**Low robot that carries parcel roll cages**

**Who and why**
- Our customers build parcel sorting halls. They need a robot that drives under a loaded roll cage, raises it and carries it to the next lane, so that nobody pushes cages.
- They fit it into their own fleet control and service it themselves.

**The cage**
- Mass 500 kg, centre of mass up to 1,000 mm above the floor and up to 100 mm off centre lengthways.
- Flat underside 330 mm above the floor, with a position code at its middle.
- Legs leave 1,200 mm clear both ways.

**What it must do**
- Lift with a stroke of 60 mm at 30 mm/s, and carry the cage at least 20 mm clear of the floor.
- Drive at 2 m/s empty and 1 m/s loaded.
- Turn on the spot between the cage's legs while the cage keeps its heading: endless turning, 90 degrees per second.
- Read the cage's code and the floor codes, both on its own centre.
- Run 8 hours per charge from the hall's 48 V chargers.

**Where it works**
- Dry indoor concrete with paper dust, and lanes 800 mm wide for empty robots.
- Floor steps up to 8 mm, crossed at 0.3 m/s.
- Parks fully loaded on a 5% ramp.
- People step on it: 1,000 N on one foot.

**Limits**
- Mass up to 210 kg, for the service hoist.
- One technician changes the battery from above, with the robot on the floor.
- People share the hall. The safety assessment follows ISO 3691-4.

**Volume and maker**
- 300 a year.
- The maker is a sheet-metal, welding and machining shop. It cannot machine a frame of this size after welding, and has no press tools for large panels.

**Design reasoning**

**1. What the cage asks of the robot**

I allow 183 kg for the robot, estimated from its parts; the first budget was 160 kg. Loaded, it weighs 683 kg. Three cases size most pieces:
- Lifting: 500 kg plus about 42 kg of rising parts is 5.3 kN.
- Braking with the load 1,000 high and 100 ahead.
- Castors meeting an 8 mm step.

The body is 700 wide and 932 long over its contact edges. Its corners sweep a circle of about 1,085, inside the 1,200 between the legs. Lowered it stands 300 high, so 60 mm of lift raises the cage 30 mm off the floor.

**2. Keeping the drive wheels loaded**

Two driven wheels on the centre line turn the robot on the spot, and four castors carry the corners. Sprung drive wheels are the usual answer. At a friction of 0.4, full-load braking needs 675 / 0.4 = 1.7 kN on them. The empty robot weighs only 183 × 9.81 = 1.8 kN, so such springs would leave its castors almost unloaded.

Instead, each drive wheel shares a rocker with a front castor, and the rear castors share a cross beam. The chassis rests on three pivots, all six wheels touch, and the drive wheels take 27 to 30% of any centred load, depending on which way the castors trail. The spring brakes ask 675 N of 1.8 kN of wheel load, a friction of 0.38 before the weight that braking shifts forward.

The rocker axle is the forward tipping line, so I put it 190 ahead of centre and only 60 high. About 150 kg of the robot rests on the pivots. With the load 100 ahead and raised by 30, the rear castors lift at (500 × 90 + 150 × 190) / (500 × 970 + 150 × 90) × 9.81 = 1.4 m/s². Spring brakes of 2 N m would give 900 N / 683 kg = 1.3, which leaves little for their spread, so they have 1.5 N m: 675 N / 683 kg = 0.99. With the axle at 150 the limit would be 0.93. Nose down on a 5% ramp only 0.96 is left, so with the lift up the motors brake at 0.5 instead of 1.

One 30 mm axle crosses both walls, so opposite bending moments cancel in the steel instead of twisting 8 mm plates.

**3. The step that bends the cross beam sideways**

An 8 mm step pushes a 75 mm castor back with 0.78 of its load. In reverse, with the load 100 behind, that is 1.3 kN on a 220 mm arm. It bends the beam across its 12 mm thickness: 295 N m / (70 × 12² / 6) = 175 MPa. The castor's vertical load adds 1.7 kN × 220 / (12 × 70² / 6) = 38 MPa, and twist and impact come on top. The beam and its two 10 mm pivot bulkheads are therefore S355.

**4. A lift with an empty middle**

Both codes lie on the centre, so cameras look up and down along the lift axis. A central screw would block them. Four corner screws would leave the middle free, but need a belt to keep them in step. I choose two cross shafts with four 60 mm cranks, joined by couplers. They swing 30 degrees each side of level: 2 × 60 × sin 30° = 60 mm. The shafts sit so that the 120 mm links are upright at both ends of the stroke.

- Drive: a 400 W servo with a 35:1 gearbox, a 20:60 gear pair, and 20 teeth on an 80-tooth sector, 420:1 in all.
- Force: 1.27 N m × 420 × 0.81 / 0.06 m = 7.2 kN at mid stroke, where the crank's lever is longest, against 5.3 kN.
- Holding: the load asks 5.3 kN × 0.06 / 420 = 0.76 N m of a 2 N m brake.
- Countershaft: the sector loads its pinion with about 4.6 kN, outboard of the wall. At the rated force the wall's bearing sees at most 4.6 × 97 / 67.5 = 6.6 kN of its 44 kN static rating.

Four 20 mm rods in ball bushes keep the disc inside its 4 mm gap.

**5. Turning the cage, not the wiring**

A four-point ball slewing ring, 232 in the bore, sits on the rising carrier and leaves room for the camera's well. A second 400 W servo with a 25:1 gearbox drives it 7:1: 1.27 × 175 × 0.81 = 180 N m. A 1.3 m square cage has about 500 × 1.3² / 6 = 141 kg m², so it reaches 90 degrees per second in about 1.2 seconds. Camera, motor and sensor stay on the carrier, so there is no slip ring.

The disc is 12 mm 6061 aluminium with a rubber face. If the cage bears on two points at the rim, each puts 2.45 kN on a 148 mm overhang. Spread over 200 mm of plate, that is 76 MPa, or 99 with the load 100 off, of a yield near 240.

**6. Bores that cannot be machined after welding**

The walls are bored flat, then welded on mandrels through their seats. The rest must forgive some lean:
- cross shafts run in spherical plain bearings;
- the countershaft has a spherical roller bearing in the wall;
- the rocker axle has 0.25 mm of play in its seats;
- the guide bushes align themselves by 0.5 degrees.

**7. Feet, fingers and dust**

The deck is 2 mm steel, but beside the disc only 8 mm of sheet remains. A rolled hoop stiffens it there, and joists and rails stiffen the ends. A folded hood rises with the carrier through an inner deck, with a gap of 3 mm, so the gears stay shut in at every height.

A laser scanner looks ahead and a time-of-flight sensor looks back. At 2 m/s the robot stops in 2² / 2 + 2 × 0.25 = 2.5 m, inside a 2.8 m field if dusty tyres still grip at 0.33, or 0.5 down the ramp; otherwise the field must grow. Loaded, at 1 m/s, it takes 1² / (2 × 0.5) + 0.25 = 1.25 m. If the motors fail down the ramp and the brakes are a fifth weak, it takes 1² / (2 × 0.3) + 0.25 = 1.9 m, so the loaded field is 2 m, to be widened by the scanner's error. Contact edges and stop buttons cover both ends.

**8. Making 300 a year**

- Chassis, rockers, beam: laser-cut plate with tabs, welded.
- Covers: 3 mm ABS, vacuum formed. The end covers' flanks lean 1.5 degrees to leave the tool. Routed ribs are bonded in.
- Strips, port funnel, well liner: small mouldings with draft.
- Gears: 16MnCr5, hobbed and case hardened. Cranks: C45.
- Trays, guards, brackets: laser cut and bent.
- Bought: gearmotors, slewing ring, castors, guide blocks, bearings, battery, drives, safety controller.
- Forming, moulding and case hardening must go outside the maker's shop.

**9. Cables**

Supply leads run in ducts on the outside of the aluminium heat plates, signals from the front on the inside. Free runs serve the rocking wheel motors and the carrier. Leads on the end covers unplug.

**10. Assembly and service**

1. Weld and coat the chassis; fit buffers, cross beam and rear castors.
2. Fit the bearing blocks, guides and lift drive, then shafts, cranks, links and couplers.
3. Fit the lower camera, slide in the axle and add the rockers.
4. Build the carrier aside, lower it in, fit the rods' foot washers and pin the links.
5. Add the heat plates, electronics and hood, then covers, battery, deck and disc.

For a battery change, four screws each free the disc, deck and strap. Once unplugged, the 19 kg pack lifts straight out.

**11. Check against the brief**

| Target | Verdict |
|---|---|
| Lift 500 kg, stroke 60 mm, 20 clear of the floor | Met: 7.2 kN against 5.3; 30 clear |
| 30 mm/s up | Met: at most 2,320 rpm at the motor, of 3,000 (400 W / 1.27 N m = 315 rad/s) |
| Load 1,000 high, 100 off | To be tested: the castors lift at 1.4 m/s² and the brakes give 0.99, which leaves 40% for their spread; nose down on the ramp it is 0.96 against 0.5 |
| 330 under the cage, 800 lanes, 1,200 circle | Met: 300, 700, 1,085 |
| 2 m/s, 1 m/s loaded | Met: 191 rpm on 200 mm wheels, at 36 N m 720 W of 900; 720 N rated against 335 up the ramp |
| Endless turning, 90 degrees per second | Met: 2,625 rpm at the motor, of 3,000 |
| Both codes read on centre | To be tested |
| 8 hours | To be tested: 48 V × 40 Ah × 0.95 allows 228 W on average |
| 8 mm step at 0.3 m/s | To be tested: impact and twist add to 213 MPa, of 355. In reverse two castors resist with 2.7 kN, beyond the tyres' grip, so only speed carries it over: 31 J against 27. If it stalls, the castors must be larger |
| 5% ramp | Met: brakes 675 N against 335, a tyre friction of 0.28 at worst (nose up, load 100 behind) |
| 1,000 N foot | To be tested: estimated 165 MPa, 1.6 mm at a corner; DC01 is sure of only 140, so the deck needs a stronger grade |
| 210 kg | Met by estimate: 183, over my own 160 budget; four sling eyes |
| Battery from above | Met: twelve screws, two plugs, a 19 kg lift |
| 48 V chargers, paper dust | To be tested |
| Customers' fleet control | Open: computer and Wi-Fi are drawn, the interface must be agreed with them |
| ISO 3691-4 | Missed so far: one failure can drop the cage, and the disc can trap a finger, as told below. The rest is to be tested |

The model that follows still has these weak spots. The first two must be cured before release, because people walk beside this robot; the last two stay open as well:
- The lift is not self-locking and relies on its brake: if that, the gearbox or the motor's key fails, the cage drops 30 mm. A spring-loaded pawl must hold the lift gear whenever the lift is not lowering, against 5.3 kN × 0.06 / 4 = 80 N m; its room and its release are still to be worked out, and the safety assessment must judge a drop during lowering.
- The gap round the disc is a pinch point under the carrier's own weight, so the last 25 mm of lowering run at 10 mm/s with limited current. That still leaves 42 × 9.81 = 412 N on a finger, so the lift must sense a trapped finger and run back up; how is still to be worked out.
- The cross beam may yield if a loaded robot takes a higher or faster step than the brief's; the buyer must say whether any occur, which would need a thicker beam.
- The lift motor's 16 mm key presses 44.5 N m / 8 mm / (16 × 2) = 174 MPa on its pinion at rated torque, so the drive limits the peak to 1.2 times that: 209 MPa, and still 8.6 kN of lift. Its fatigue must be worked out, and key and pinion lengthened if it falls short.

design.py (build123d, millimetres) builds the pieces and their assembly, and ends with product, the parts list, where each made piece names the folder of its shop programs. Its other words: bodies: what moves as one, the first standing still; joins: how the copies of a body hold; joints: a tree, each at 0 in the pose drawn; stops: copies that meet at the end of a range; loops: pins that close a linkage; couples: gears, screws, belts and cables; rolls: how it runs on the floor; cables: drawn only; order: each copy with the way it comes from, and how far; show: about six seconds of the product at work; along: threaded on before the wire is fixed; carries: the load of its use; yearly: how many are made in a year; spec: the ratings, loads, sizes and flows of such a product; drives: what moves each axis; tools: tool points with their payload. Part 1 of 5:

FILE: design.py
"""Latent-lift parcel robot: two drive wheels, four castors, a 60 mm crank lift and an endless turntable.

x runs across the body, y along it (the charging port is at -y), z up. Copies are counted left before right, rear before front.
"""
import math

from build123d import *


# ---------------------------------------------------------------- sizes: outside
WIDTH, LENGTH, CORNER_R = 700, 920, 100
CLEARANCE, SKIRT_Z, DECK_Z, TOP_Z = 25, 31, 290, 300
LOW_BEVEL, TOP_BEVEL, CREASE_R = (9, 14), (16, 26), 6  # bevels: inward, high
COVER_T, SEAM_Y, SEAM_GAP = 3, 270, 1
FLANK_DRAFT = 1.5  # the end covers' flanks lean in to leave the forming tool
DECK_T, DECK_INSET, DISC_GAP = 2, 20, 4
DISC_D, DISC_T, FACING_T, FACING_INSET, WELL_D = 636, 12, 3, 2, 212
DISC_BEVELS, WINDOW_BEVEL = (3, 1.5), 1.5  # under and on top of the disc's rim; round the end covers' openings
DISC_PCD, DISC_ANGLE, FACING_HOLE, DISC_BORE = 310, 5, 9, (10, 5.5)  # DISC_BORE: counterbore for ISO 4762 M5
STRIP, STRIP_R, STRIP_Z, STRIP_WALL, STRIP_FLANGE = (352, 66), 20, 208, 2.5, 6
POCKET, POCKET_R, POCKET_DEEP, STOP_X, STOP_D, STOP_TRAVEL = 52, 15, 25, -143, 16, 4
PORT, PORT_R, PORT_Z = (184, 74), 12, 98
THROAT, THROAT_DEEP, TUNNEL_END, PORT_WALL, PORT_FLANGE = (90, 64), 47, (86, 60), 3, 6
PORT_BLEND, PORT_FILLET = 2, PORT_WALL / 2  # the throat's crease is rounded over this depth each way; the flange's root
SWITCH, SWITCH_Y, SWITCH_Z, SWITCH_D = (46, 36), -334, 232, 22
SCAN_SLOT, SCAN_Z, LAMP_D = (300, 40), 132, 12
EDGE_PROUD, EDGE_ZS, EDGE_WRAP = 6, (20.5, 30.5), 55  # the black contact edge under each end cover; EDGE_WRAP: degrees round each corner
EDGE_LAP, EDGE_CHAMBER, EDGE_LEAD, EDGE_LEAD_HOLE = 14, 6, (214, 434), 9  # its foot under the base plate, its hollow and its cable
BUTTON_D, BUTTON_X, BUTTON_ZS = 19, 222, (226, 186)  # reset and brake release in the front cover
PANEL_PLAY, MOULD_DRAFT, MOULD_R = 0.2, 1.5, 0.8
WELL_STEPS = [(66, 244), (79, 251), (91, 259), (102, 266)]  # outer radius and height of the floor and of each ledge
WELL_RIM, WELL_EYE, WELL_DIP, LINER_T = (110, 283), (17, 25, 246), 239, 2.5  # rim: radius, height; lens ring: radii, height

# ---------------------------------------------------------------- sizes: fits and fasteners
RUN, SHAFT_PLAY, SLIP, PRESS, SEAT = 0.04, 0.05, 0.03, 0.04, 0.01  # off or onto the shaft; SEAT is k5 under a ball bearing
LEAD, TAB_PLAY, END_PLAY = 0.5, 0.3, 0.5
EDGE_BREAK = 0.5  # on the cut rims that a hand meets
CLEAR = {3: 3.4, 4: 4.5, 5: 5.5, 6: 6.6, 8: 9, 10: 11}
PITCH = {3: 0.5, 4: 0.7, 5: 0.8, 6: 1, 8: 1.25, 10: 1.5}
HEAD = {3: 5.5, 4: 7, 5: 8.5, 6: 10, 8: 13, 10: 16}
HEX_KEY = {3: 2.5, 4: 3, 5: 4, 6: 5, 8: 6, 10: 8}
SINK = 2.24  # ISO 10642 head, in diameters
COUNTERBORE = (15, 8.5)  # for ISO 4762 M8
KEYS = {16: (5, 5, 3), 20: (6, 6, 3.5), 25: (8, 7, 4), 28: (8, 7, 4)}  # DIN 6885 by shaft: width, height, depth in the shaft
CLIPS = {8: (7.6, 0.9, 0.8), 16: (15.2, 1.1, 1), 20: (19, 1.3, 1.2), 30: (28.6, 1.6, 1.5)}  # DIN 471 by shaft: groove, its width, ring
BORE_CLIP = (55, 2.15, 2)  # DIN 472 for 52
BUSHES = {16: (18, 24, 12), 20: (23, 30, 16.5), 30: (34, 42, 26)}  # ISO 3547 by shaft: seat H7, flange, length
WASHERS = {6: (18, 1.6), 8: (24, 2), 10: (30, 2.5)}  # ISO 7093
PLAIN_WASHERS = {5: (10, 1), 10: (20, 2)}  # ISO 7089
HEAVY_WASHER, HARD_WASHER = (21, 4), (23, 4)  # DIN 7349 and DIN 6340 for M8
BEARING, BALL_W, ROLLER_W = (25, 52), 15, 23  # bore and outside; widths of the 6205 and of the sealed 22205
SWIVEL = (42, 16, 20, 35.5)  # spherical plain bearing GE 25: outside, outer and inner ring's width, sphere
SWIVEL_SEAT = SWIVEL[0] - PRESS
DOWEL_D, DOWEL_SEAT, DOWEL_SLIP, DOWEL_LEAD, DOWEL_REACH = 8, 7.98, 8.1, 0.8, 8  # DOWEL_REACH: into the slewing ring
DIAMOND_D, DIAMOND_LAND, DIAMOND_WAIST = 7.85, 1.6, 6  # a diamond pin's head: it gives 0.38 each way toward the round dowel and 0.1 across
DIAMOND_COLLAR, COLLAR_SEAT = (11, 1.8), (12, 2)  # its collar lies in a counterbore, shut in by the piece on top

# ---------------------------------------------------------------- sizes: chassis and running gear
BASE_T, BASE_INSET, BASE_TOP = 6, (17, 14), SKIRT_Z
WALL_X, WALL_T, BULKHEAD_T, PIVOT_T, TAB = 160, 8, 6, 10, (40, 5)  # PIVOT_T: the two bulkheads that carry the cross beam
WALL_OUT = WALL_X + WALL_T
WALL_TAB_YS, BULKHEAD_TAB_X = (-250, 70, 250), 95
WHEEL_D, WHEEL_W, TRACK, TYRE_T = 200, 50, 560, 8
WHEEL_Z = WHEEL_D / 2
RIM_T, WEB_T, WEB_SUNK, HUB_FILLET, WHEEL_PILOT, WHEEL_PCD = 8, 12, 2, 4, 40, 58
ROCKER_X, ROCKER_T, PIVOT_Y, PIVOT_Z, PIVOT_LOBE, ROCK = 232, 12, 190, 60, 26, 3  # the chassis would tip about this pivot, so it lies far forward
ROCKER_OUT = ROCKER_X + ROCKER_T
AXLE_D, AXLE_SEAT, ROCKER_BOSS_D, ROCKER_COLLAR = 30, 30.2, 40, (46, 20)  # the seat's play takes up what welding moves the walls
ROCKER_BOSS_L = ROCKER_OUT - WALL_OUT - 2 - END_PLAY
AXLE_GROOVE, AXLE_L = ROCKER_OUT + 2, 500
GEARBOX_PILOT, GEARBOX_HOLES, GEARBOX_FLANGE, MOTOR_80 = 100, 92, (116, 9), 80
WHEEL_SEAT = TRACK / 2 + WHEEL_W / 2 - WEB_SUNK - WEB_T - ROCKER_OUT
WHEEL_SOCKETS = (-120, -170)  # power and encoder, behind the gearbox flange
CASTOR_X, CASTOR_YS, CASTOR_H, CASTOR_D, CASTOR_TRAIL = ROCKER_X + ROCKER_T / 2, (-330, 350), 100, 75, 22
BEAM_Y, NOSE_Y = CASTOR_YS
CASTOR_HOLES, CASTOR_PLATE_T, CASTOR_W, CASTOR_ROOM = (80, 60), 3, 38, 140
PAD, PAD_T, PAD_TAB = (104, 84), 10, 30
PAD_TOP = CASTOR_H + PAD_T
BEAM_Z, BEAM_PIN_D, BEAM_BOSS, BEAM_ROCK = 150, 20, (36, 32), 2.5
BEAM_GAP = BEAM_BOSS[1] + 4
BEAM_UNDER, BEAM_CROWN, BEAM_TIP_Z, BEAM_ROOT_R = 114, (40, 184), 136, 25  # BEAM_CROWN: half width, height; BEAM_ROOT_R: where its feet leave it
BUFFER, ROCKER_BUFFER_YS, BEAM_BUFFER_X = (25, 15), (-76, 264), 130
BULKHEAD_TOP, BAY_YS = 172, (246, 386)
PIVOT_YS = (BEAM_Y - BEAM_GAP / 2 - PIVOT_T, BEAM_Y + BEAM_GAP / 2)
EAR_Y, EAR_YS, EAR_Z, WALL_REAR = 246, (226, 282), 274, -400  # the ears carry the inner deck, out to its hoop
DIP_Y, DIP_Z, HORN_YS, LEAD_DIP_Z = 178, 208, (303, 338), 244  # dips for the gear guard's skirt; the battery strap's horn, and the dip for the pack's leads behind it
EYE_D, ROD_ACCESS = 70, 26  # holes in the base plate for the lower camera and for the guide rods' foot screws
SLING_D, SLING_AT = 20, (246, 246)  # an eye in each ear of the walls takes a shackle, from above with disc and deck off

# ---------------------------------------------------------------- sizes: lift
STROKE, OVERRUN, CRANK_R, LINK_L, LOAD_YS = 60, 2, 60, 120, (-160, 150)
LOAD_SPAN = LOAD_YS[1] - LOAD_YS[0]
SWING = math.degrees(math.asin(STROKE / 2 / CRANK_R))  # each way from level
SHAFT_D, SHAFT_BODY, SHAFT_Z = 25, 28, 112
SHAFT_YS = [y + CRANK_R * math.cos(math.radians(SWING)) for y in LOAD_YS]
KNEE_Z = SHAFT_Z - STROKE / 2
CRANK_X, CRANK_T, HUB_R, KNEE_R, CRANK_WAIST, ARM_R, ARM_ANGLE, ARM_EYE_R = 170, 20, 26, 18, 28, 65, 95, 16  # the waist passes the rocker's boss
CRANK_OUT = CRANK_X + CRANK_T
PIN_D, KNEE_SHANK, PIN_HEAD, PIN_TIP = 20, 18, (26, 3), 3.5
LINK_X, LINK_T, LINK_EYE_R, BAR_W = 192, 15, 19, 20
COUPLER_X, COUPLER_T, COUPLER_PIN_D, COUPLER_COLLAR = 212, 12, 16, 19
CLEVIS_X, CLEVIS_W, CLEVIS_SLOT, CLEVIS_R, CLEVIS_BACK, CLEVIS_HOLES = 199, 42, 20, 18, 5, [(-10, -15), (10, 15)]
BLOCK_SPIGOT, BLOCK_FLANGE, BLOCK_PCD, FLANGE_T = 50, 72, 62, 8
HOUSING_D, HOUSING_FLANGE, HOUSING_PCD, HOUSING_L, HOUSING_MOUTH, HOUSING_LIP = 62, 90, 76, 31, 5, 46
MODULE, SECTOR_TEETH, PINION_TEETH, PINION_W, PINION_BORE = 2.5, 80, 20, 22, 20
SECTOR_SPAN, MESH_ANGLE, BACKLASH = (-3, 13), 24, 0.1  # first and last tooth, counted from the knee
FINE_MODULE, GEAR_TEETH, GEAR_W, GEAR_BORE, MOTOR_TEETH, MOTOR_PINION_W, MOTOR_SHAFT = 2, 60, 18, 28, 20, 20, 16
GEAR_HUB, PINION_HUB, HUB_L, GEAR_KEY_L = 48, 40, 37, 32  # on the countershaft: 108 N m press 80 and 90 MPa on the keys
COUNTER_Y = SHAFT_YS[0] - MODULE * (SECTOR_TEETH + PINION_TEETH) / 2 * math.cos(math.radians(MESH_ANGLE))
COUNTER_Z = SHAFT_Z + MODULE * (SECTOR_TEETH + PINION_TEETH) / 2 * math.sin(math.radians(MESH_ANGLE))
LIFT_MOTOR_Z = COUNTER_Z - FINE_MODULE * (GEAR_TEETH + MOTOR_TEETH) / 2
COUNTER_ANGLE, MOTOR_ANGLE = 15, 90  # the teeth mesh like this
CHEEK_X, CHEEK_T, POST_D, POST_HOLES = 88, 8, 18, [(u, v) for u in (-46, 46) for v in (-22, 20)]
POST_SEAT, POST_SPIGOTS, TOMMY_D = 12, (6, 3), 5  # spigots in reamed holes of cheek and wall line the two bearings up
CHEEK_OUT = CHEEK_X + CHEEK_T
SPACER, SPACER_BORE, COLLAR_D = (31, 7), 25.2, 32
BEARING_XS = (WALL_OUT - HOUSING_MOUTH, CHEEK_OUT - HOUSING_MOUTH + END_PLAY)  # outer faces: the wall's bearing locates, the cheek's floats
GEAR_X, COUNTER_X = BEARING_XS[1] + SPACER[1], BEARING_XS[1] - BALL_W + END_PLAY
MOTOR_60, SMALL_FLANGE, SMALL_PILOT, SMALL_PCD, SMALL_SOCKETS = 60, 62, 50, 70, (70, 116)  # 60 mm servo gearbox face
LIFT_GEARBOX_L, TURN_DROP, TURN_REACH = 85, 62, 46
CARRIER_Z, CARRIER_T, CARRIER_BORE = 228, 12, 140
CARRIER_TOP, WALL_TOP = CARRIER_Z + CARRIER_T, CARRIER_Z - OVERRUN
GUIDE, GUIDE_H, GUIDE_WING, GUIDE_HOLES, GUIDE_RECESS, GUIDE_Y, GUIDE_Z = (54, 50, 41), 21, 35, 40, 4, 140, 193
ROD_D, ROD_X, ROD_HOLE = 20, WALL_X - GUIDE_H, 11.5  # each rod floats on its M10 screw and is tightened where its bush puts it
ROD_FLATS = (17, 9)  # across and long: for a spanner, just under the carrier and clear of the bush
GUIDE_BUSH, GUIDE_LAND, GUIDE_CROWN = 32, 8, 0.2  # the ball bush rocks 0.5 degrees on a land in its block; the loaded carrier tilts a rod 0.12, a welded wall leans 0.25
GUIDE_FOOT = GUIDE_Z - GUIDE[1] / 2
STOP_RING, STOP_RING_BORE = [(38, 4), (GUIDE_BUSH - SHAFT_PLAY, 2.5)], 20.6  # flange and spigot
ROD_FOOT = GUIDE_FOOT - STOP_RING[0][1] - STROKE - OVERRUN  # its washer on the stop ring is the upper hard stop, the walls' top the lower
SENSOR_D, SENSOR_L, LIMIT_R, LIMIT_ANGLES, HOME_AT, SENSOR_GAP = 12, 55, 50, (-45, 147), (135, 180), 2

# ---------------------------------------------------------------- sizes: turntable
RING_TEETH, RING_BORE, RACE_D, RING_H, RING_RISE, RING_PCD = 140, 232, 280, 25, 5, 254
TURN_AT = (-56, 192)  # 200 from the axis
PINION_Z = CARRIER_TOP + RING_RISE + 1
ADAPTER_D, ADAPTER_BORE, ADAPTER_T, DISC_DOWEL_ANGLE = 340, 226, 15, 45
ADAPTER_Z, DISC_Z = CARRIER_TOP + RING_RISE + RING_H, TOP_Z - FACING_T - DISC_T
LINER_PCD, LINER_BOSS, LINER_PILOT = 171, 8, (3.1, 14)
SHROUD_HALF = [(226, -186), (226, 178), (112, 234)]  # the outside of the gear guard's skirt, round carrier, ring and pinion
SHROUD_T, SHROUD_RELIEF, SHROUD_GAP, SHROUD_NOTCH = 2, 1, 3, (32, 5)  # the notch passes the lift gear
SHROUD_HOLES, SHROUD_SCREW, PILLAR_H = (17, 14), (192, 55), 35  # holes: the pinion's screw, the home sensor; SHROUD_SCREW: radius, angle
SHROUD_Z = CARRIER_TOP + PILLAR_H
SHROUD_DROP = SHROUD_Z - EAR_Z + STROKE  # with the lift up, the skirt still reaches through the inner deck

# ---------------------------------------------------------------- sizes: brackets and electrics
RIB_T, RIB_DEEP, RIB_HOLE, RIB_Y, RIB_X = 12, 40, 29, 263, 190
RIB_TOE, RIB_SCREW, RIB_FILLET, STUD_HOLE, STUD_RELIEF = (57, 10), 49, 3.5, (5.3, 14), 9  # the toe is screwed down from above
RECESS_D, HOOP_T, HOOP_H, HOOP_LAND = DISC_D + 2 * DISC_GAP, 3, DECK_Z - EAR_Z - 2 * DECK_T, 3
RAIL_H, RAIL_T, RAIL_L, RAIL_Y, JOIST_L, JOIST_Y, JOIST_LEG = 20, 4, 592, 416, 644, 348, 14
MOUSE_HOLE, TURN_WINDOW, WINDOW_R, TRIM_T, TRIM_LAP = (SHAFT_YS[0] + 4, BASE_TOP, 44, 68), (-86, 204, 40, 26), 12, 1, 3  # for cables: y, z, wide, high
PLATE_X, PLATE_T, PLATE_Y, PLATE_TOP, PLATE_FOOT, ARCH = 252, 4, 256, EAR_Z, 46, (120, 219, 30)
PLATE_OUT = PLATE_X + PLATE_T
LEG_Y, FOOT_X, FOOT_HOLES = 188, 284, 90
GUARD_X, GUARD_W, GUARD_T, GUARD_Y, GUARD_TOP, GUARD_CORNER, GUARD_FOOT, GUARD_RELIEF = 292, 88, 2, 108, 216, 62, 44, (16, 6)  # over each drive wheel
UNIT_EARS, EAR_T, DRIVE, DRIVE_ZS, PLUG_H = 114, 3, (102, 76, 34), (85, 180), 10
CONVERTER, CONVERTER_ZS, BUS, BUS_Z = (102, 56, 30), (85, 160), (102, 44, 34), 243
AUX, AUX_YS, AUX_Z, AUX_EARS, AUX_STUDS = (36, 22, 30), (153, 222), 204, 48, 20  # precharge relay, diodes
BRANCH_Z, BRANCH_WAYS, BRANCH_STUDS = 199, {"charge": -32, "port": 0, "control": 32}, 20
FUSE, FUSE_Z, CONTACTOR, CONTACTOR_EARS, CONTACTOR_YS, CONTACTOR_Z = (102, 30, 26), 160, (40, 52), 56, (158, 218), 85
DUCT, DUCT_Z, DUCT_EARS, DUCT_WALL = (180, 42, 24), 243, (160, 120), 1.5
TRAY_W, TRAY_D, TRAY_Y, TRAY_Z, TRAY_T, TRAY_BEND, TRAY_LIP, TRAY_HOLES = 560, 100, -343, 190, 4, 5, 24, 76
TRAY_TOP, TRAY_NOTCH = TRAY_Z + TRAY_T, (32, 8)  # the notch takes the rear stop button's socket
BOARD_T, BOARD_HOLE, STANDOFF_H, STACK_H = 1.6, 3.2, 10, 15
BOARD_Z = TRAY_TOP + STANDOFF_H
MOTION_BOARD, MOTION_X, MOTION_HOLES = (134, 80), -82, [(u, v) for u in (-62, 62) for v in (-35, 35)]
CARRIER_BOARD, CARRIER_BOARD_X, COMPUTER, COMPUTER_X, COMPUTER_HEADER = (150, 80), 74, (100, 72), -22, 26
COMPUTER_HOLES = [(u, v) for u in (-46, 46) for v in (-32, 32)]
CARRIER_BOARD_HOLES = [(COMPUTER_X + u, v) for u, v in COMPUTER_HOLES] + [(70, -35), (70, 35)]
MOTION_PLUGS = {"safety": (-45, -33), "left drives": (-25, -33), "switch": (-9, -33), "charge coil": (1, -33), "24 V": (11, -33), "link": (23, -33), "right drives": (42, -33),
                "left sonar": (-49, 33), "lamp": (-38, 33), "battery": (-25, 33), "pilot": (-12, 33), "high": (13, 33), "home": (26, 33), "right sonar": (39, 33)}
CARRIER_PLUGS = {"link": (40, -24), "12 V": (58, -24), "upper camera": (40, 24), "lower camera": (58, 24), "radio": (40, 0), "scanner": (58, 0)}
RELAY, RELAY_X, RELAY_EARS, RADIO, RADIO_X, RADIO_EARS = (78, 72, 56), -227, 90, (60, 70, 24), 228, 72
BATTERY, BATTERY_Y, BATTERY_PLUG = (318, 132, 224), 319, (-70, -41)
BATTERY_TOP = BASE_TOP + BATTERY[2]
STRAP, STRAP_HOLES, FOAM, FOAM_SQUEEZE = (344, 26, 6), 12, (280, 22, 5), 1.5
STRAP_UNDER = BATTERY_TOP + FOAM[2] - FOAM_SQUEEZE
HOOD_T, HOOD_W, HOOD_ZS, HOOD_FRONT, HOOD_HOLES = 2, 320, (75, 166), 455, [(-135, 140), (135, 140)]
HOOD_FLOOR, SCANNER, SCANNER_Y, SONAR_X, SONAR_Y, SENSOR_HOLES = HOOD_ZS[0] + HOOD_T / 2, (60, 86), 426, 85, 410, 20
REAR_SENSOR, REAR_SENSOR_HOLES = (100, 40, 60), 70  # it looks through the rear strip
CAMERA, LENS, CAMERA_HOLES, BRACKET_T, BRACKET_W = (44, 30), (32, 15), 30, 2, 50
UP_CAMERA_Z, UP_HAT, DOWN_CAMERA_Z, DOWN_HAT = 200, (36, 86), 130, (54, 74)  # hats: half width, screws
CONTACT_BLOCK, CONTACT_XS, CONTACT_Y, PORT_HOLES = (84, 58, 25), (-26, 0, 26), 8, [(-30, -17), (30, -17)]
CONTACT_D, CONTACT_TAIL, CONTACT_CUP, PORT_LAP = 8, 14, (4.5, 10), 10  # the cup takes a core of 6 mm2; the funnel laps over the block
CONTACT = [(CONTACT_D - SHAFT_PLAY, CONTACT_TAIL + CONTACT_BLOCK[2]), (14, 3), (10, 14)]  # shank, collar, nose

SIDES = (-1, 1)
CORNERS = [(s, e) for s in SIDES for e in SIDES]
UP = (Align.CENTER, Align.CENTER, Align.MIN)
DOWN = (Align.CENTER, Align.CENTER, Align.MAX)


# ---------------------------------------------------------------- patterns
def polar(r, angle):
    return r * math.cos(math.radians(angle)), r * math.sin(math.radians(angle))


def circle_of(pcd, count, start=0, at=(0, 0)):
    return [(at[0] + u, at[1] + v) for u, v in (polar(pcd / 2, start + 360 * k / count) for k in range(count))]


def grid_of(long, wide, at=(0, 0)):
    return [(at[0] + s * long / 2, at[1] + e * wide / 2) for s, e in CORNERS]


def pair_of(apart, at=(0, 0)):
    return [(at[0] + s * apart / 2, at[1]) for s in SIDES]


def mirrored(half):
    """A whole outline from its right half."""
    return half + [(-u, v) for u, v in half[::-1]]


def seen_from(s, spots):
    """Places (y, z) as they lie on a plate that faces the side s."""
    return [(s * y, z) for y, z in spots]


def foot_z(arm, drop, angle):
    """Height under its pivot of a foot that meets a buffer's edge, arm away and drop below, at that angle."""
    return round(drop * math.cos(math.radians(angle)) - arm * math.sin(math.radians(angle)), 1)


BUFFER_TOP = BASE_TOP + BUFFER[1]
BUFFER_SPOTS = [(s * CASTOR_X, y) for s in SIDES for y in ROCKER_BUFFER_YS] + pair_of(2 * BEAM_BUFFER_X, (0, BEAM_Y))
CASTOR_SPOTS = [(s * CASTOR_X, y) for s in SIDES for y in CASTOR_YS]
GUARD_SPOTS, HEEL_SPOTS = (grid_of(2 * FOOT_X, 2 * LEG_Y + k * FOOT_HOLES) for k in SIDES)
FOOT_SPOTS = GUARD_SPOTS + HEEL_SPOTS
RIB_SPOTS, TOE_SPOTS = ([(s * (WIDTH / 2 - deep), e * RIB_Y) for s, e in CORNERS] + [(s * RIB_X, e * (LENGTH / 2 - deep)) for e, s in CORNERS] for deep in (RIB_HOLE, RIB_SCREW))
LEAD_SPOTS = [(e * EDGE_LEAD[0], e * EDGE_LEAD[1]) for e in SIDES]
DOWN_HAT_SPOTS, UP_HAT_SPOTS = ([(0, e * hat[1]) for e in SIDES] for hat in (DOWN_HAT, UP_HAT))
BLOCK_SPOTS = [circle_of(BLOCK_PCD, 3, turn, (y, SHAFT_Z)) for y, turn in zip(SHAFT_YS, (0, 180))]
GUIDE_SPOTS = [grid_of(GUIDE_HOLES, GUIDE_HOLES, (e * GUIDE_Y, GUIDE_Z)) for e in SIDES]
HOUSING_SPOTS = circle_of(HOUSING_PCD, 4, 45, (COUNTER_Y, COUNTER_Z))
POST_SPOTS = [(COUNTER_Y + u, LIFT_MOTOR_Z + v) for u, v in POST_HOLES]
LIMIT_SPOTS = [(SHAFT_YS[0] - u, SHAFT_Z + v) for u, v in (polar(LIMIT_R, a) for a in LIMIT_ANGLES)]
DECK_SPOTS, STRAP_SPOTS = grid_of(2 * WALL_X + WALL_T, 2 * EAR_Y), grid_of(2 * WALL_X + WALL_T, STRAP_HOLES)
WALL_EDGE_SPOTS = [(-EAR_Y, EAR_Z), (EAR_Y, EAR_Z), *pair_of(TRAY_HOLES, (TRAY_Y, TRAY_Z)), *pair_of(STRAP_HOLES, (BATTERY_Y, STRAP_UNDER))]
CLEVIS_SPOTS = [(s * CLEVIS_X + w, y + u) for s in SIDES for y in LOAD_YS for u, w in CLEVIS_HOLES]
ROD_SPOTS, SHROUD_SPOTS = grid_of(2 * ROD_X, 2 * GUIDE_Y), grid_of(*polar(2 * SHROUD_SCREW[0], SHROUD_SCREW[1]))
RING_SPOTS, RING_DOWELS = circle_of(RING_PCD, 8, 22.5), circle_of(RING_PCD, 2)
ADAPTER_SPOTS, DISC_SPOTS, DISC_DOWELS = circle_of(DISC_PCD, 8, 22.5), circle_of(DISC_PCD, 4), circle_of(DISC_PCD, 2, DISC_DOWEL_ANGLE)
HOME_SPOT = polar(math.hypot(*HOME_AT), math.degrees(math.atan2(HOME_AT[1], HOME_AT[0])) - DISC_ANGLE)
LINER_SPOTS, TURN_SPOTS = circle_of(LINER_PCD, 4, 45), circle_of(SMALL_PCD, 4, 45, TURN_AT)
PORT_SPOTS = [(u, PORT_Z + v) for u, v in PORT_HOLES]
CONTACT_SPOTS = [(u, CONTACT_Y) for u in CONTACT_XS]
HOOD_FLOOR_SPOTS = [spot for at in ((-SONAR_X, SONAR_Y), (0, SCANNER_Y), (SONAR_X, SONAR_Y)) for spot in pair_of(SENSOR_HOLES, at)]
TRAY_SPOTS = grid_of(2 * WALL_X + WALL_T, TRAY_HOLES)
STANDOFF_SPOTS = [(MOTION_X + u, v) for u, v in MOTION_HOLES] + [(CARRIER_BOARD_X + u, v) for u, v in CARRIER_BOARD_HOLES]
TRAY_UNIT_SPOTS = pair_of(RELAY_EARS, (RELAY_X, 0)) + pair_of(RADIO_EARS, (RADIO_X, 0))
LIP_SPOTS = pair_of(REAR_SENSOR_HOLES, (0, STRIP_Z - TRAY_Z))
SHARED_UNITS = [(-LEG_Y, z) for z in DRIVE_ZS] + [(LEG_Y, BUS_Z)]
UNIT_SPOTS = {-1: [spot for at in SHARED_UNITS + [(LEG_Y, FUSE_Z), (LEG_Y, BRANCH_Z)] for spot in pair_of(UNIT_EARS, at)] + [(y, CONTACTOR_Z + k * CONTACTOR_EARS / 2) for y in CONTACTOR_YS for k in SIDES],
              1: [spot for at in SHARED_UNITS + [(LEG_Y, z) for z in CONVERTER_ZS] for spot in pair_of(UNIT_EARS, at)] + [spot for y in AUX_YS for spot in pair_of(AUX_EARS, (y, AUX_Z))]}
DUCT_SPOTS = [pair_of(apart, (0, DUCT_Z)) for apart in DUCT_EARS]  # outer face, inner face


# ---------------------------------------------------------------- sketches and features that pieces share
def outline(points, radius=0, plane=Plane.XY):
    """A polygon; corners that stand on the base plate stay sharp."""
    with BuildSketch(plane) as flat:
        with BuildLine():
            Polyline(*points, close=True)
        make_face()
        if radius:
            fillet([v for v in flat.vertices() if abs(v.Y - BASE_TOP) > 0.01], radius)
    return flat.sketch


def lever(near_r, far_r, long, angle=0):
    """An arm from a hub at the origin to an eye."""
    lean = math.degrees(math.acos((near_r - far_r) / long))
    eye = Vector(polar(long, angle))
    hub_side, eye_side = ([at + Vector(polar(r, angle + k * lean)) for k in SIDES] for at, r in ((Vector(), near_r), (eye, far_r)))
    with BuildSketch() as flat:
        with BuildLine():
            Line(hub_side[0], eye_side[0])
            ThreePointArc(eye_side[0], polar(long + far_r, angle), eye_side[1])
            Line(eye_side[1], hub_side[1])
            ThreePointArc(hub_side[1], polar(-near_r, angle), hub_side[0])
        make_face()
    return flat.sketch


def dog_bone(long, eye_r):
    with BuildSketch() as flat:
        Rectangle(long, BAR_W)
        with GridLocations(long, 0, 2, 1):
            Circle(eye_r)
        fillet([v for v in flat.vertices() if abs(abs(v.Y) - BAR_W / 2) < 0.01], eye_r)
    return flat.sketch


def bent(line, t, radius):
    """The section, across x, of a sheet whose middle follows line (y, z)."""
    with BuildSketch(Plane.YZ) as section:
        with BuildLine():
            FilletPolyline(*line, radius=radius + t / 2)
        trace(line_width=t)
    return section.sketch


def stepped(steps, bore=0):
    """The half section of a turned piece from (diameter, length) steps up z, with a lead-in at each end."""
    points, z = [], 0
    for d, long in steps:
        points += [(d / 2, z), (d / 2, z + long)]
        z += long
    with BuildSketch(Plane.XZ) as section:
        with BuildLine():
            Polyline((bore / 2, 0), *points, (bore / 2, z), close=True)
        make_face()
        chamfer([v for v in section.vertices() if v.X > 0.01 and min(v.Y, z - v.Y) < 0.01], LEAD)
    return section.sketch


def teeth(module, count):
    """Involute teeth of 20 degrees, one on +x, with the rounded roots that a hob leaves."""
    pitch_r, alpha = module * count / 2, math.radians(20)
    base_r, root_r, tip_r = pitch_r * math.cos(alpha), pitch_r - 1.25 * module, pitch_r + module

    def half(r):
        press = math.acos(min(base_r / r, 1))
        return math.degrees((math.pi * module / 2 - BACKLASH) / (2 * pitch_r) + math.tan(alpha) - alpha - math.tan(press) + press)

    foot_r, toe_r = max(base_r, pitch_r - 0.9 * module), pitch_r - (1 - 3 / count) * module
    flank = [(r, half(r)) for r in (foot_r + (tip_r - foot_r) * k / 4 for k in range(5))]
    toe, heel = (toe_r, half(toe_r)), (root_r, half(toe_r) + math.degrees(0.38 * module / root_r))
    with BuildSketch() as flat:
        with BuildLine():
            for turn in (360 * k / count for k in range(count)):
                for way in SIDES:
                    side = [polar(r, turn + way * a) for r, a in [heel, toe] + flank]
                    RadiusArc(side[1], side[0], way * module / 2)
                    Line(side[1], side[2])
                    Spline(*side[2:])
                Line(*[polar(tip_r, turn + way * flank[-1][1]) for way in SIDES])
                Line(polar(root_r, turn + heel[1]), polar(root_r, turn + 360 / count - heel[1]))
        make_face()
    return flat.sketch


def holes(d, spots, z=0, sink=0):
    """Through holes along z, to subtract; sink is the diameter of a countersink in the face at z."""
    with BuildPart() as cut:
        with Locations(*[(u, v, z) for u, v in spots]):
            Cylinder(d / 2, 100)
            if sink:
                Cone(d / 2, sink / 2, (sink - d) / 2, align=DOWN)
    return cut.part


def seats(d, spots, z):
    """Reamed or bored holes with a lead-in at z."""
    return holes(d, spots, z, d + 2 * LEAD)


def pin_seats(spots, z):
    """Reamed seats for a round dowel and a diamond pin, the second counterbored at z for its collar."""
    with BuildPart() as cut:
        add(seats(DOWEL_SEAT, spots[:1], z))
        add(seats(DOWEL_SEAT, spots[1:], z - COLLAR_SEAT[1]))
        with Locations((*spots[1], z)):
            Cylinder(COLLAR_SEAT[0] / 2, COLLAR_SEAT[1], align=DOWN)
    return cut.part


def tapped(m, deep, *mouths):
    """Blind tapped holes that run down -z from each mouth, drilled three pitches deeper."""
    with BuildPart() as cut:
        with Locations(*mouths):
            Cylinder(m / 2, deep, align=DOWN)
            Cylinder(round(m - PITCH[m], 1) / 2, deep + 3 * PITCH[m], align=DOWN)
    return cut.part


def groove(d, z):
    """A DIN 471 groove from z upward, to subtract."""
    with BuildPart() as cut:
        with Locations((0, 0, z)):
            Cylinder(d / 2 + 1, CLIPS[d][1], align=UP)
            Cylinder(CLIPS[d][0] / 2, CLIPS[d][1], align=UP, mode=Mode.SUBTRACT)
    return cut.part


def key_seat(d, z):
    """The floor of a keyway on the +x side of a shaft along z."""
    return Location(Plane((d / 2 - KEYS[d][2], 0, z), (0, 0, 1), (1, 0, 0)))


def keyway(d, z, long):
    """A shaft's keyway on +x whose straight part is centred on z."""
    wide, _, deep = KEYS[d]
    with BuildPart() as cut:
        with BuildSketch(Plane(key_seat(d, z))):
            SlotCenterToCenter(long, wide)
        extrude(amount=2 * deep)
    return cut.part


def key_top(d):
    """From the axis to the floor of a hub's keyway."""
    return d / 2 + KEYS[d][1] - KEYS[d][2] + 0.3


def keyed_bore(d, t):
    """A hub's bore, with a lead-in at both ends and its keyway on +x."""
    with BuildPart() as cut:
        Cylinder(d / 2, t, align=UP)
        Cone(d / 2 + LEAD, d / 2, LEAD, align=UP)
        with Locations((0, 0, t)):
            Cone(d / 2, d / 2 + LEAD, LEAD, align=DOWN)
        Box(key_top(d), KEYS[d][0], t, align=(Align.MIN, Align.CENTER, Align.MIN))
    return cut.part


def at(x=0, y=0, z=0, turn=0):
    return Location((x, y, z), (0, 0, turn))


def under(x=0, y=0, z=0):
    """Upside down."""
    return Location((x, y, z), (180, 0, 0))


def facing(s, x, y=0, z=0):
    """z looks to the side s, y stays up."""
    return Location(Plane((x, y, z), (0, s, 0), (s, 0, 0)))


def outward(s, x, y=0, z=0):
    return facing(s, s * x, y, z)


def inward(s, x, y=0, z=0):
    return facing(-s, s * x, y, z)


def endways(e, y, x=0, z=0):
    """z looks to the end e, y stays up."""
    return Location(Plane((x, y, z), (-e, 0, 0), (0, e, 0)))


# ---------------------------------------------------------------- covers, deck and what they carry
def cover_line(inset, past=0):
    """Points (inward, z) of a cover's section at that depth under its outer face; past carries the bevels on."""
    (low_in, low_high), (top_in, top_high) = LOW_BEVEL, TOP_BEVEL
    low, top = low_in / low_high, top_in / top_high
    low_shift, top_shift = inset * math.hypot(1, low), inset * math.hypot(1, top)
    return [(low_in + low_shift + past * low, SKIRT_Z - past), (inset, SKIRT_Z + low_high + (low_shift - inset) / low),
            (inset, DECK_Z - top_high - (top_shift - inset) / top), (top_in + top_shift + past * top, DECK_Z + past)]


def cover_section(plane):
    with BuildSketch(plane) as section:
        with BuildLine():
            outer = FilletPolyline(*cover_line(0), radius=CREASE_R)
            inner = FilletPolyline(*cover_line(COVER_T), radius=CREASE_R - COVER_T)
            Line(outer @ 0, inner @ 0)
            Line(outer @ 1, inner @ 1)
        make_face()
    return section.sketch


def flank_x(y):
    """Half the body's width along an end cover."""
    return WIDTH / 2 - (abs(y) - SEAM_Y) * math.tan(math.radians(FLANK_DRAFT))


def flank_at(y, z=0):
    """On the left flank of the end cover at -y; z looks out."""
    return at(-flank_x(y), y, z, FLANK_DRAFT) * facing(-1, 0)


def end_path(start):
    return mirrored([(-flank_x(start), -start), (-flank_x(LENGTH / 2), -LENGTH / 2)])


def end_plane(start):
    return Plane(at(-flank_x(start), -start, 0, FLANK_DRAFT) * Location(Plane.XZ))


def end_cover(window, window_z):
    """An end cover with the strip's opening and a window under it."""
    start = SEAM_Y + SEAM_GAP / 2
    with BuildPart() as cover:
        with BuildLine() as path:
            FilletPolyline(*end_path(start - 1), radius=CORNER_R)
        sweep(cover_section(end_plane(start - 1)), path.line)
        split(bisect_by=Plane.XZ.offset(start))
        with BuildSketch(Plane.XZ.offset(LENGTH / 2)):
            with Locations((0, STRIP_Z)):
                RectangleRounded(STRIP[0] + 2 * PANEL_PLAY, STRIP[1] + 2 * PANEL_PLAY, STRIP_R + PANEL_PLAY)
            with Locations((0, window_z)):
                RectangleRounded(*window, PORT_R)
        extrude(amount=-COVER_T, mode=Mode.SUBTRACT)
        face = cover.faces().filter_by(Plane.XZ).sort_by(Axis.Y)[0]
        chamfer([e for wire in face.inner_wires() for e in wire.edges()], WINDOW_BEVEL)
    return cover.part


SWITCH_AT = flank_at(SWITCH_Y, SWITCH_Z)
LAMP_AT = Location(Plane((0, TOP_BEVEL[0] / 2 - LENGTH / 2, DECK_Z - TOP_BEVEL[1] / 2), (1, 0, 0), (0, -TOP_BEVEL[1], TOP_BEVEL[0])))
BUTTON_AT = [endways(-1, -LENGTH / 2, BUTTON_X, z) for z in BUTTON_ZS]


def make_rear_cover():
    with BuildPart() as cover:
        add(end_cover(PORT, PORT_Z))
        with Locations(SWITCH_AT):
            Cylinder(SWITCH_D / 2 + 0.25, 4 * COVER_T, mode=Mode.SUBTRACT)
    return cover.part


def make_front_cover():
    with BuildPart() as cover:
        add(end_cover(SCAN_SLOT, SCAN_Z))
        with Locations(LAMP_AT):
            Cylinder(LAMP_D / 2 + 0.1, 4 * COVER_T, mode=Mode.SUBTRACT)
        with Locations(*BUTTON_AT):
            Cylinder(BUTTON_D / 2 + 0.25, 4 * COVER_T, mode=Mode.SUBTRACT)
    return cover.part


def make_side_cover():
    with BuildPart() as cover:
        extrude(cover_section(Plane.XZ), amount=SEAM_Y - SEAM_GAP / 2, both=True)
    return cover.part


def make_cover_rib():
    """Bonded inside a cover: it stands on the base plate and carries the deck."""
    top, toe = DECK_Z - DECK_T, SKIRT_Z + RIB_TOE[1]
    with BuildPart() as rib:
        with BuildSketch() as flat:
            with BuildLine():
                edge = FilletPolyline(*cover_line(COVER_T), radius=CREASE_R - COVER_T)
                Polyline(edge @ 1, (RIB_DEEP, DECK_Z), (RIB_DEEP, toe), (RIB_TOE[0], toe), (RIB_TOE[0], SKIRT_Z), edge @ 0)
            make_face()
            fillet([v for v in flat.vertices() if (v.X, v.Y) == (RIB_DEEP, toe)], RIB_FILLET)
            split(bisect_by=Plane.XZ.offset(-top))
        extrude(amount=RIB_T)
        with Locations(endways(1, toe, RIB_SCREW, RIB_T / 2)):
            Hole(CLEAR[5] / 2)
        with Locations(endways(1, top, RIB_HOLE, RIB_T / 2)):
            CounterSinkHole(STUD_HOLE[0] / 2, STUD_RELIEF / 2, STUD_HOLE[1], 90)
    return rib.part


def make_deck():
    x, end = WIDTH / 2 - DECK_INSET, (flank_x(LENGTH / 2 - DECK_INSET) - DECK_INSET, LENGTH / 2 - DECK_INSET)
    with BuildPart() as deck:
        with BuildSketch() as flat:
            Polygon(*mirrored([(end[0], -end[1]), (x, -SEAM_Y), (x, SEAM_Y), end]), align=None)
            fillet([v for v in flat.vertices() if abs(v.Y) > SEAM_Y + 1], CORNER_R - DECK_INSET)
            Circle(RECESS_D / 2, mode=Mode.SUBTRACT)
        extrude(amount=DECK_T)
        chamfer(deck.edges().group_by(Axis.Z)[-1], EDGE_BREAK)
    return deck.part


def make_deck_hoop():
    """Flat bar, rolled and welded: the wall of the disc's recess, and the deck's stiffener at the sides."""
    with BuildPart() as hoop:
        Cylinder(RECESS_D / 2 + HOOP_T, HOOP_H, align=UP)
        Hole(RECESS_D / 2)
    return hoop.part


def make_inner_deck():
    """Shuts the body under the disc, up to the gear guard's skirt. It lies on the walls' ears and on the heat plates."""
    with BuildPart() as floor:
        with BuildSketch():
            Circle(RECESS_D / 2 + HOOP_T + HOOP_LAND)
            add(outline(shroud_plan(SHROUD_GAP), SHROUD_GAP), mode=Mode.SUBTRACT)
        extrude(amount=DECK_T)
        add(holes(CLEAR[4], DECK_SPOTS), mode=Mode.SUBTRACT)
    return floor.part


def make_deck_joist():
    """Stitch welded on edge under the deck; its legs stand on the walls, at the rear by way of the board tray."""
    foot, heel = TRAY_TOP + DECK_T - DECK_Z, WALL_X + 1
    with BuildPart() as joist:
        with BuildSketch() as flat:
            Polygon(*mirrored([(heel, -RAIL_H), (heel, foot), (heel + JOIST_LEG, foot), (heel + JOIST_LEG, -RAIL_H), (JOIST_L / 2, -RAIL_H), (JOIST_L / 2, 0)]), align=None)
            fillet([v for v in flat.vertices() if abs(v.Y + RAIL_H) < 0.01], 4)
        extrude(amount=RAIL_T)
    return joist.part


def make_deck_rail():
    """Stitch welded on edge under the deck's end, beside the ribs that carry it."""
    with BuildPart() as rail:
        with BuildSketch() as flat:
            Rectangle(RAIL_L, RAIL_H, align=(Align.CENTER, Align.MAX))
            fillet(flat.vertices().group_by(Axis.Y)[0], 6)
        extrude(amount=RAIL_T)
    return rail.part


def strip_pocket(wall=0):
    """The stop button's pocket, or with a wall the cup round it."""
    with BuildPart() as pocket:
        with BuildSketch():
            with Locations((STOP_X, 0)):
                RectangleRounded(POCKET + 2 * wall, POCKET + 2 * wall, POCKET_R + wall)
        extrude(amount=-POCKET_DEEP - wall, taper=MOULD_DRAFT)
        fillet(pocket.edges().group_by(Axis.Z)[0], MOULD_R + wall)
    return pocket.part


def make_strip():
    """A black grade that passes infrared, for the sensor behind the rear one."""
    back = COVER_T + STRIP_WALL
    with BuildPart() as strip:
        with BuildSketch():
            RectangleRounded(*STRIP, STRIP_R)
        extrude(amount=-COVER_T)
        with BuildSketch(Plane.XY.offset(-COVER_T)):
            RectangleRounded(STRIP[0] + 2 * STRIP_FLANGE, STRIP[1] + 2 * STRIP_FLANGE, STRIP_R + STRIP_FLANGE)
        extrude(amount=-STRIP_WALL)
        with BuildSketch(Plane.XY.offset(-back)):
            RectangleRounded(STRIP[0] - 2 * STRIP_WALL, STRIP[1] - 2 * STRIP_WALL, STRIP_R - STRIP_WALL)
        extrude(amount=COVER_T, mode=Mode.SUBTRACT)
        fillet(strip.edges(Select.LAST).group_by(Axis.Z)[-1], MOULD_R)
        add(strip_pocket(STRIP_WALL))
        add(strip_pocket(), mode=Mode.SUBTRACT)
        with Locations((STOP_X, 0)):
            Hole(STOP_D / 2 + 0.1)
    return strip.part


PORT_DEEP = LENGTH / 2 - COVER_T + PIVOT_YS[0] - CONTACT_BLOCK[2] + PORT_LAP
PORT_ROOM = [(0, PORT[0] - 1, PORT[1] - 1, PORT_R), (THROAT_DEEP, *THROAT, 6), (PORT_DEEP, *TUNNEL_END, 4)]  # depth, width, height, radius
PORT_SKIN = [(0, PORT[0] + 7.5, PORT[1] + 5, PORT_R + PORT_WALL), (THROAT_DEEP + 1, THROAT[0] + 6, THROAT[1] + 6, 9), (PORT_DEEP, TUNNEL_END[0] + 6, TUNNEL_END[1] + 6, 7)]


def part_way(start, end, far=0.5):
    return [a + far * (b - a) for a, b in zip(start, end)]


def funnel(rows):
    """The flare, the rounded throat and the tunnel."""
    mouth, throat, end = rows
    before, behind = (part_way(throat, row, PORT_BLEND / abs(row[0] - throat[0])) for row in (mouth, end))
    with BuildPart() as body:
        for run in ([mouth, before], [before, part_way(throat, part_way(before, behind)), behind], [behind, end]):
            for deep, wide, high, radius in run:
                with BuildSketch(Plane.XY.offset(-deep)):
                    RectangleRounded(wide, high, radius)
            loft()
    return body.part


def make_port_funnel():
    """Its open end slides over the contact block, which stays on the chassis when the cover comes off."""
    with BuildPart() as port:
        add(funnel(PORT_SKIN))
        with BuildSketch():
            RectangleRounded(PORT[0] + 2 * PORT_FLANGE, PORT[1] + 2 * PORT_FLANGE, PORT_R + PORT_FLANGE)
        extrude(amount=-PORT_WALL)
        add(funnel(PORT_ROOM), mode=Mode.SUBTRACT)
        fillet(port.faces().filter_by(Plane.XY).sort_by(Axis.Z)[1].inner_wires()[0].edges(), PORT_FILLET)
    return port.part


def make_contact_block():
    with BuildPart() as block:
        with BuildSketch():
            RectangleRounded(*CONTACT_BLOCK[:2], 5)
        extrude(amount=CONTACT_BLOCK[2])
        add(seats(CONTACT_D, CONTACT_SPOTS, CONTACT_BLOCK[2]), mode=Mode.SUBTRACT)
        add(holes(CLEAR[5], PORT_HOLES), mode=Mode.SUBTRACT)
    return block.part


CONTACT_GROOVE = CONTACT_TAIL - CLIPS[CONTACT_D][1] - 0.1


def make_contact_pin():
    """Plus, pilot and minus of the charging port. The lead is soldered into the cup, so no joint is clamped through the block."""
    with BuildPart() as pin:
        revolve(stepped(CONTACT), Axis.Z)
        add(groove(CONTACT_D, CONTACT_GROOVE), mode=Mode.SUBTRACT)
        Cylinder(CONTACT_CUP[0] / 2, CONTACT_CUP[1], align=UP, mode=Mode.SUBTRACT)
    return pin.part


# ---------------------------------------------------------------- disc and well
def make_disc():
    with BuildPart() as disc:
        Cylinder(DISC_D / 2, DISC_T, align=UP)
        for k, bevel in zip((0, -1), DISC_BEVELS):
            chamfer(disc.edges().sort_by(Axis.Z)[k], bevel)
        Hole(WELL_D / 2)
        with Locations(*[(u, v, DISC_T) for u, v in DISC_SPOTS]):
            CounterBoreHole(CLEAR[5] / 2, DISC_BORE[0] / 2, DISC_BORE[1])
        add(holes(DOWEL_SLIP, DISC_DOWELS), mode=Mode.SUBTRACT)
        add(holes(6, [HOME_SPOT]), mode=Mode.SUBTRACT)
    return disc.part


def make_disc_facing():
    """The disc's four screws come out through its holes."""
    with BuildPart() as facing_:
        with BuildSketch():
            Circle(DISC_D / 2 - FACING_INSET)
            Circle(WELL_D / 2, mode=Mode.SUBTRACT)
            with Locations(*DISC_SPOTS):
                Circle(FACING_HOLE / 2, mode=Mode.SUBTRACT)
        extrude(amount=FACING_T)
    return facing_.part

def liner_line(wall):
    """The well's section (radius, z) from the lens to the rim: its face."""
    eye, ring, ring_z = WELL_EYE
    points = [(eye, ring_z - wall), (ring - wall, ring_z - wall), (ring + 1 - wall, WELL_DIP - wall)]
    for (r, z), above in zip(WELL_STEPS, [z for _, z in WELL_STEPS[1:]] + [WELL_RIM[1]]):
        points += [(r + wall, z - wall), (r + 1 + wall, above - wall)]
    return [(r, z - CARRIER_TOP) for r, z in points + [(WELL_RIM[0], WELL_RIM[1] - wall)]]


def make_well_liner():
    with BuildPart() as liner:
        with BuildSketch(Plane.XZ):
            with BuildLine():
                face = FilletPolyline(*liner_line(0), radius=2)
                back = FilletPolyline(*liner_line(LINER_T), radius=1.5)
                Line(face @ 0, back @ 0)
                Line(face @ 1, back @ 1)
            make_face()
        revolve(axis=Axis.Z)
        with Locations(*LINER_SPOTS):  # screw bosses
            Cone(LINER_BOSS / 2, LINER_BOSS / 2 + 0.3, WELL_STEPS[2][1] - CARRIER_TOP - 1.5, align=UP)
            Cone(LINER_PILOT[0] / 2 + 0.1, LINER_PILOT[0] / 2 - 0.1, LINER_PILOT[1], align=UP, mode=Mode.SUBTRACT)
    return liner.part


def make_ring_adapter():
    with BuildPart() as adapter:
        Cylinder(ADAPTER_D / 2, ADAPTER_T, align=UP)
        Hole(ADAPTER_BORE / 2)
        with Locations(*[(u, v, ADAPTER_T) for u, v in ADAPTER_SPOTS]):
            CounterBoreHole(CLEAR[8] / 2, COUNTERBORE[0] / 2, COUNTERBORE[1])
        add(holes(5, DISC_SPOTS), mode=Mode.SUBTRACT)
        add(pin_seats(DISC_DOWELS, ADAPTER_T), mode=Mode.SUBTRACT)
    return adapter.part


def shroud_plan(grow):
    """The corners of the gear guard's outside, each side moved out by grow."""
    corners = [Vector(point) for point in mirrored(SHROUD_HALF)]
    outs = [(b - a).normalized().cross(Vector(0, 0, 1)) for a, b in zip(corners, corners[1:] + corners[:1])]
    return [tuple(corner + (m + n) * grow / (1 + m.dot(n)))[:2] for corner, m, n in zip(corners, outs[-1:] + outs[:-1], outs)]


SHROUD_LID = shroud_plan(-2 * SHROUD_T)
SHROUD_SIDES = [(Location(Plane((a + b) / 2, b - a, (0, 0, 1))), (b - a).length - 2 * SHROUD_RELIEF)
                for a, b in ((Vector(SHROUD_LID[k - 1]), Vector(corner)) for k, corner in enumerate(SHROUD_LID))]  # the rear one first; x runs along, -y out
SHROUD_CUTS = [(ADAPTER_D + 2 * SHROUD_GAP, [(0, 0)]), (SHROUD_HOLES[0], [TURN_AT]), (SHROUD_HOLES[1], [HOME_AT]), (CLEAR[4], SHROUD_SPOTS)]
SHROUD_NOTCH_X = -GEAR_X - GEAR_W / 2


def make_gear_guard():
    """A folded hood that rises with the carrier. Its skirt runs in the inner deck's opening, so gears, links and fuses stay shut in at every height."""
    skirt = [(1, SHROUD_T / 2), (-1.5 * SHROUD_T, SHROUD_T / 2), (-1.5 * SHROUD_T, -SHROUD_DROP)]
    with BuildPart() as guard:
        extrude(outline(SHROUD_LID), amount=SHROUD_T)
        for place, long in SHROUD_SIDES:
            extrude(bent(skirt, SHROUD_T, SHROUD_T).moved(place), amount=long / 2, both=True)
        with Locations((SHROUD_NOTCH_X, SHROUD_HALF[0][1], -SHROUD_DROP)):
            Box(SHROUD_NOTCH[0], 4 * SHROUD_T, 2 * SHROUD_NOTCH[1], mode=Mode.SUBTRACT)
        for d, spots in SHROUD_CUTS:
            add(holes(d, spots), mode=Mode.SUBTRACT)
    return guard.part


# ---------------------------------------------------------------- welded chassis
BASE_R = CORNER_R - BASE_INSET[1]
BASE_HOLES = {CASTOR_ROOM: CASTOR_SPOTS, EYE_D: [(0, 0)], ROD_ACCESS: ROD_SPOTS, EDGE_LEAD_HOLE: LEAD_SPOTS}
BASE_SLOTS = {(WALL_T + TAB_PLAY, TAB[0] + TAB_PLAY): [(s * (WALL_X + WALL_T / 2), y) for s in SIDES for y in WALL_TAB_YS],
              **{(TAB[0] + TAB_PLAY, t + TAB_PLAY): [(s * BULKHEAD_TAB_X, y + t / 2) for s in SIDES for y in ys] for t, ys in ((PIVOT_T, PIVOT_YS), (BULKHEAD_T, BAY_YS))}}


def make_base_plate():
    with BuildPart() as base:
        with BuildSketch() as flat:
            RectangleRounded(WIDTH - 2 * BASE_INSET[0], LENGTH - 2 * BASE_INSET[1], BASE_R)
            for s in SIDES:  # room for the wheel and its gearbox
                with Locations((s * WIDTH / 2, 0)):
                    Rectangle(WIDTH - TRACK + WHEEL_W + 10, WHEEL_D - 16, mode=Mode.SUBTRACT)
                    Rectangle(WIDTH - 2 * ROCKER_X + 12, GEARBOX_FLANGE[0] + 4, mode=Mode.SUBTRACT)
            fillet([v for v in flat.vertices() if abs(v.Y) < WHEEL_D], 6)
            for d, spots in BASE_HOLES.items():
                with Locations(*spots):
                    Circle(d / 2, mode=Mode.SUBTRACT)
            for size, spots in BASE_SLOTS.items():
                with Locations(*spots):
                    Rectangle(*size, mode=Mode.SUBTRACT)
        extrude(amount=BASE_T)
        add(holes(6, BUFFER_SPOTS + FOOT_SPOTS), mode=Mode.SUBTRACT)
        add(holes(5, DOWN_HAT_SPOTS + TOE_SPOTS), mode=Mode.SUBTRACT)
        chamfer(base.faces().sort_by(Axis.Z)[0].edges(), EDGE_BREAK)
    return base.part


NOTCH = (BEAM_Y - 12, BEAM_Y + 12, 90)  # for the cross beam
WALL_LINE = [(WALL_REAR, BASE_TOP), (BAY_YS[1] + BULKHEAD_T, BASE_TOP), (BAY_YS[1] + BULKHEAD_T, TRAY_TOP), (HORN_YS[1], TRAY_TOP), (HORN_YS[1], STRAP_UNDER), (HORN_YS[0], STRAP_UNDER),
             (HORN_YS[0], LEAD_DIP_Z), (EAR_YS[1], LEAD_DIP_Z), (EAR_YS[1], EAR_Z), (EAR_YS[0], EAR_Z), (220, DIP_Z), (DIP_Y, DIP_Z), (DIP_Y, WALL_TOP),
             (-DIP_Y, WALL_TOP), (-DIP_Y, DIP_Z), (-196, DIP_Z), (-EAR_YS[0], EAR_Z), (-EAR_YS[1], EAR_Z), (-EAR_YS[1], 261), (-266, 257), (-284, TRAY_Z),
             (NOTCH[1], TRAY_Z), NOTCH[1:], NOTCH[::2], (NOTCH[0], TRAY_Z), (WALL_REAR, TRAY_Z)]
WALL_WINDOWS = [(0, WHEEL_Z, 108, 112), (BATTERY_Y, 115, 96, 120), MOUSE_HOLE]  # y, z, wide, high: wheel motor, weight, cables
OWN_WINDOWS = {-1: [(COUNTER_Y, LIFT_MOTOR_Z - 2, 56, 60)], 1: [(COUNTER_Y, 118, 104, 146), TURN_WINDOW]}  # the lift's pinion; keys and the turntable's cables
WALL_CLAMPS = [(-375, 70), (-375, 160), (110, 60), (0, 195), (215, 195), (-170, 150)]  # they hold the wall for boring, and later cable ties


def wall_seats(s):
    return {BLOCK_SPIGOT: [(y, SHAFT_Z) for y in SHAFT_YS], AXLE_SEAT: [(PIVOT_Y, PIVOT_Z)], **({HOUSING_D: [(COUNTER_Y, COUNTER_Z)]} if s < 0 else {})}


def wall_taps(s):
    return {5: sum(GUIDE_SPOTS + BLOCK_SPOTS, []), **({6: HOUSING_SPOTS} if s < 0 else {SENSOR_D: LIMIT_SPOTS})}


def wall(s):
    with BuildPart() as plate:
        with BuildSketch():
            add(outline(seen_from(s, WALL_LINE), 6))
            with Locations(*seen_from(s, [(y, BASE_TOP) for y in WALL_TAB_YS])):
                Rectangle(TAB[0], 2 * TAB[1])
            for y, z, wide, high in WALL_WINDOWS + OWN_WINDOWS[s]:
                with Locations((s * y, z)):
                    RectangleRounded(wide, high, WINDOW_R, mode=Mode.SUBTRACT)
        extrude(amount=WALL_T)
        add(holes(CLEAR[8], seen_from(s, WALL_CLAMPS)), mode=Mode.SUBTRACT)
        add(holes(SLING_D, pair_of(2 * SLING_AT[0], (0, SLING_AT[1]))), mode=Mode.SUBTRACT)
        if s < 0:
            add(holes(POST_SEAT, seen_from(s, POST_SPOTS), WALL_T, 8 * SINK), mode=Mode.SUBTRACT)
        for d, spots in wall_seats(s).items():
            add(seats(d, seen_from(s, spots), WALL_T), mode=Mode.SUBTRACT)
        for m, spots in wall_taps(s).items():
            add(holes(m, seen_from(s, spots)), mode=Mode.SUBTRACT)
        add(tapped(4, 10, *[endways(1, z, y, WALL_T / 2) for y, z in seen_from(s, WALL_EDGE_SPOTS)]), mode=Mode.SUBTRACT)
    return plate.part


def make_left_wall():
    return wall(-1)


def make_right_wall():
    return wall(1)


def bulkhead(t, windows):
    """Between the walls; its lower corners clear their seams. windows: x, z, wide, high."""
    with BuildPart() as plate:
        with BuildSketch():
            Polygon(*mirrored([(WALL_X - 8, BASE_TOP), (WALL_X, BASE_TOP + 8), (WALL_X, BULKHEAD_TOP)]), align=None)
            with Locations(*pair_of(2 * BULKHEAD_TAB_X, (0, BASE_TOP))):
                Rectangle(TAB[0], 2 * TAB[1])
            for x, z, wide, high in windows:
                with Locations((x, z)):
                    RectangleRounded(wide, high, 10, mode=Mode.SUBTRACT)
        extrude(amount=t)
    return plate.part


def make_pivot_bulkhead():
    """One alone takes the thrust of both rear castors as they climb a step."""
    with BuildPart() as plate:
        add(bulkhead(PIVOT_T, [(0, PORT_Z + CONTACT_Y + 3, 80, 32), (0, 57, 80, 26), *[(s * 102, 100, 76, 100) for s in SIDES]]))
        add(seats(BEAM_PIN_D, [(0, BEAM_Z)], PIVOT_T), mode=Mode.SUBTRACT)
        add(holes(5, PORT_SPOTS), mode=Mode.SUBTRACT)
    return plate.part


def make_bay_bulkhead():
    with BuildPart() as plate:
        add(bulkhead(BULKHEAD_T, [(s * 63, 102, 102, 100) for s in SIDES]))
        add(holes(5, HOOD_HOLES), mode=Mode.SUBTRACT)
    return plate.part


# ---------------------------------------------------------------- running gear
TAIL_Z, TOE_Z = (PIVOT_Z - foot_z(abs(y - PIVOT_Y) + BUFFER[0] / 2, PIVOT_Z - BUFFER_TOP, ROCK) for y in ROCKER_BUFFER_YS)
ROCKER_LINE = [(-94, TAIL_Z), (-59, TAIL_Z), (-53, 40), (56, 40), (72, TOE_Z), (282, TOE_Z), (288, PAD_TOP), (NOSE_Y + 42, PAD_TOP), (NOSE_Y + 42, 130), (150, 160), (-60, 160), (-94, 95)]
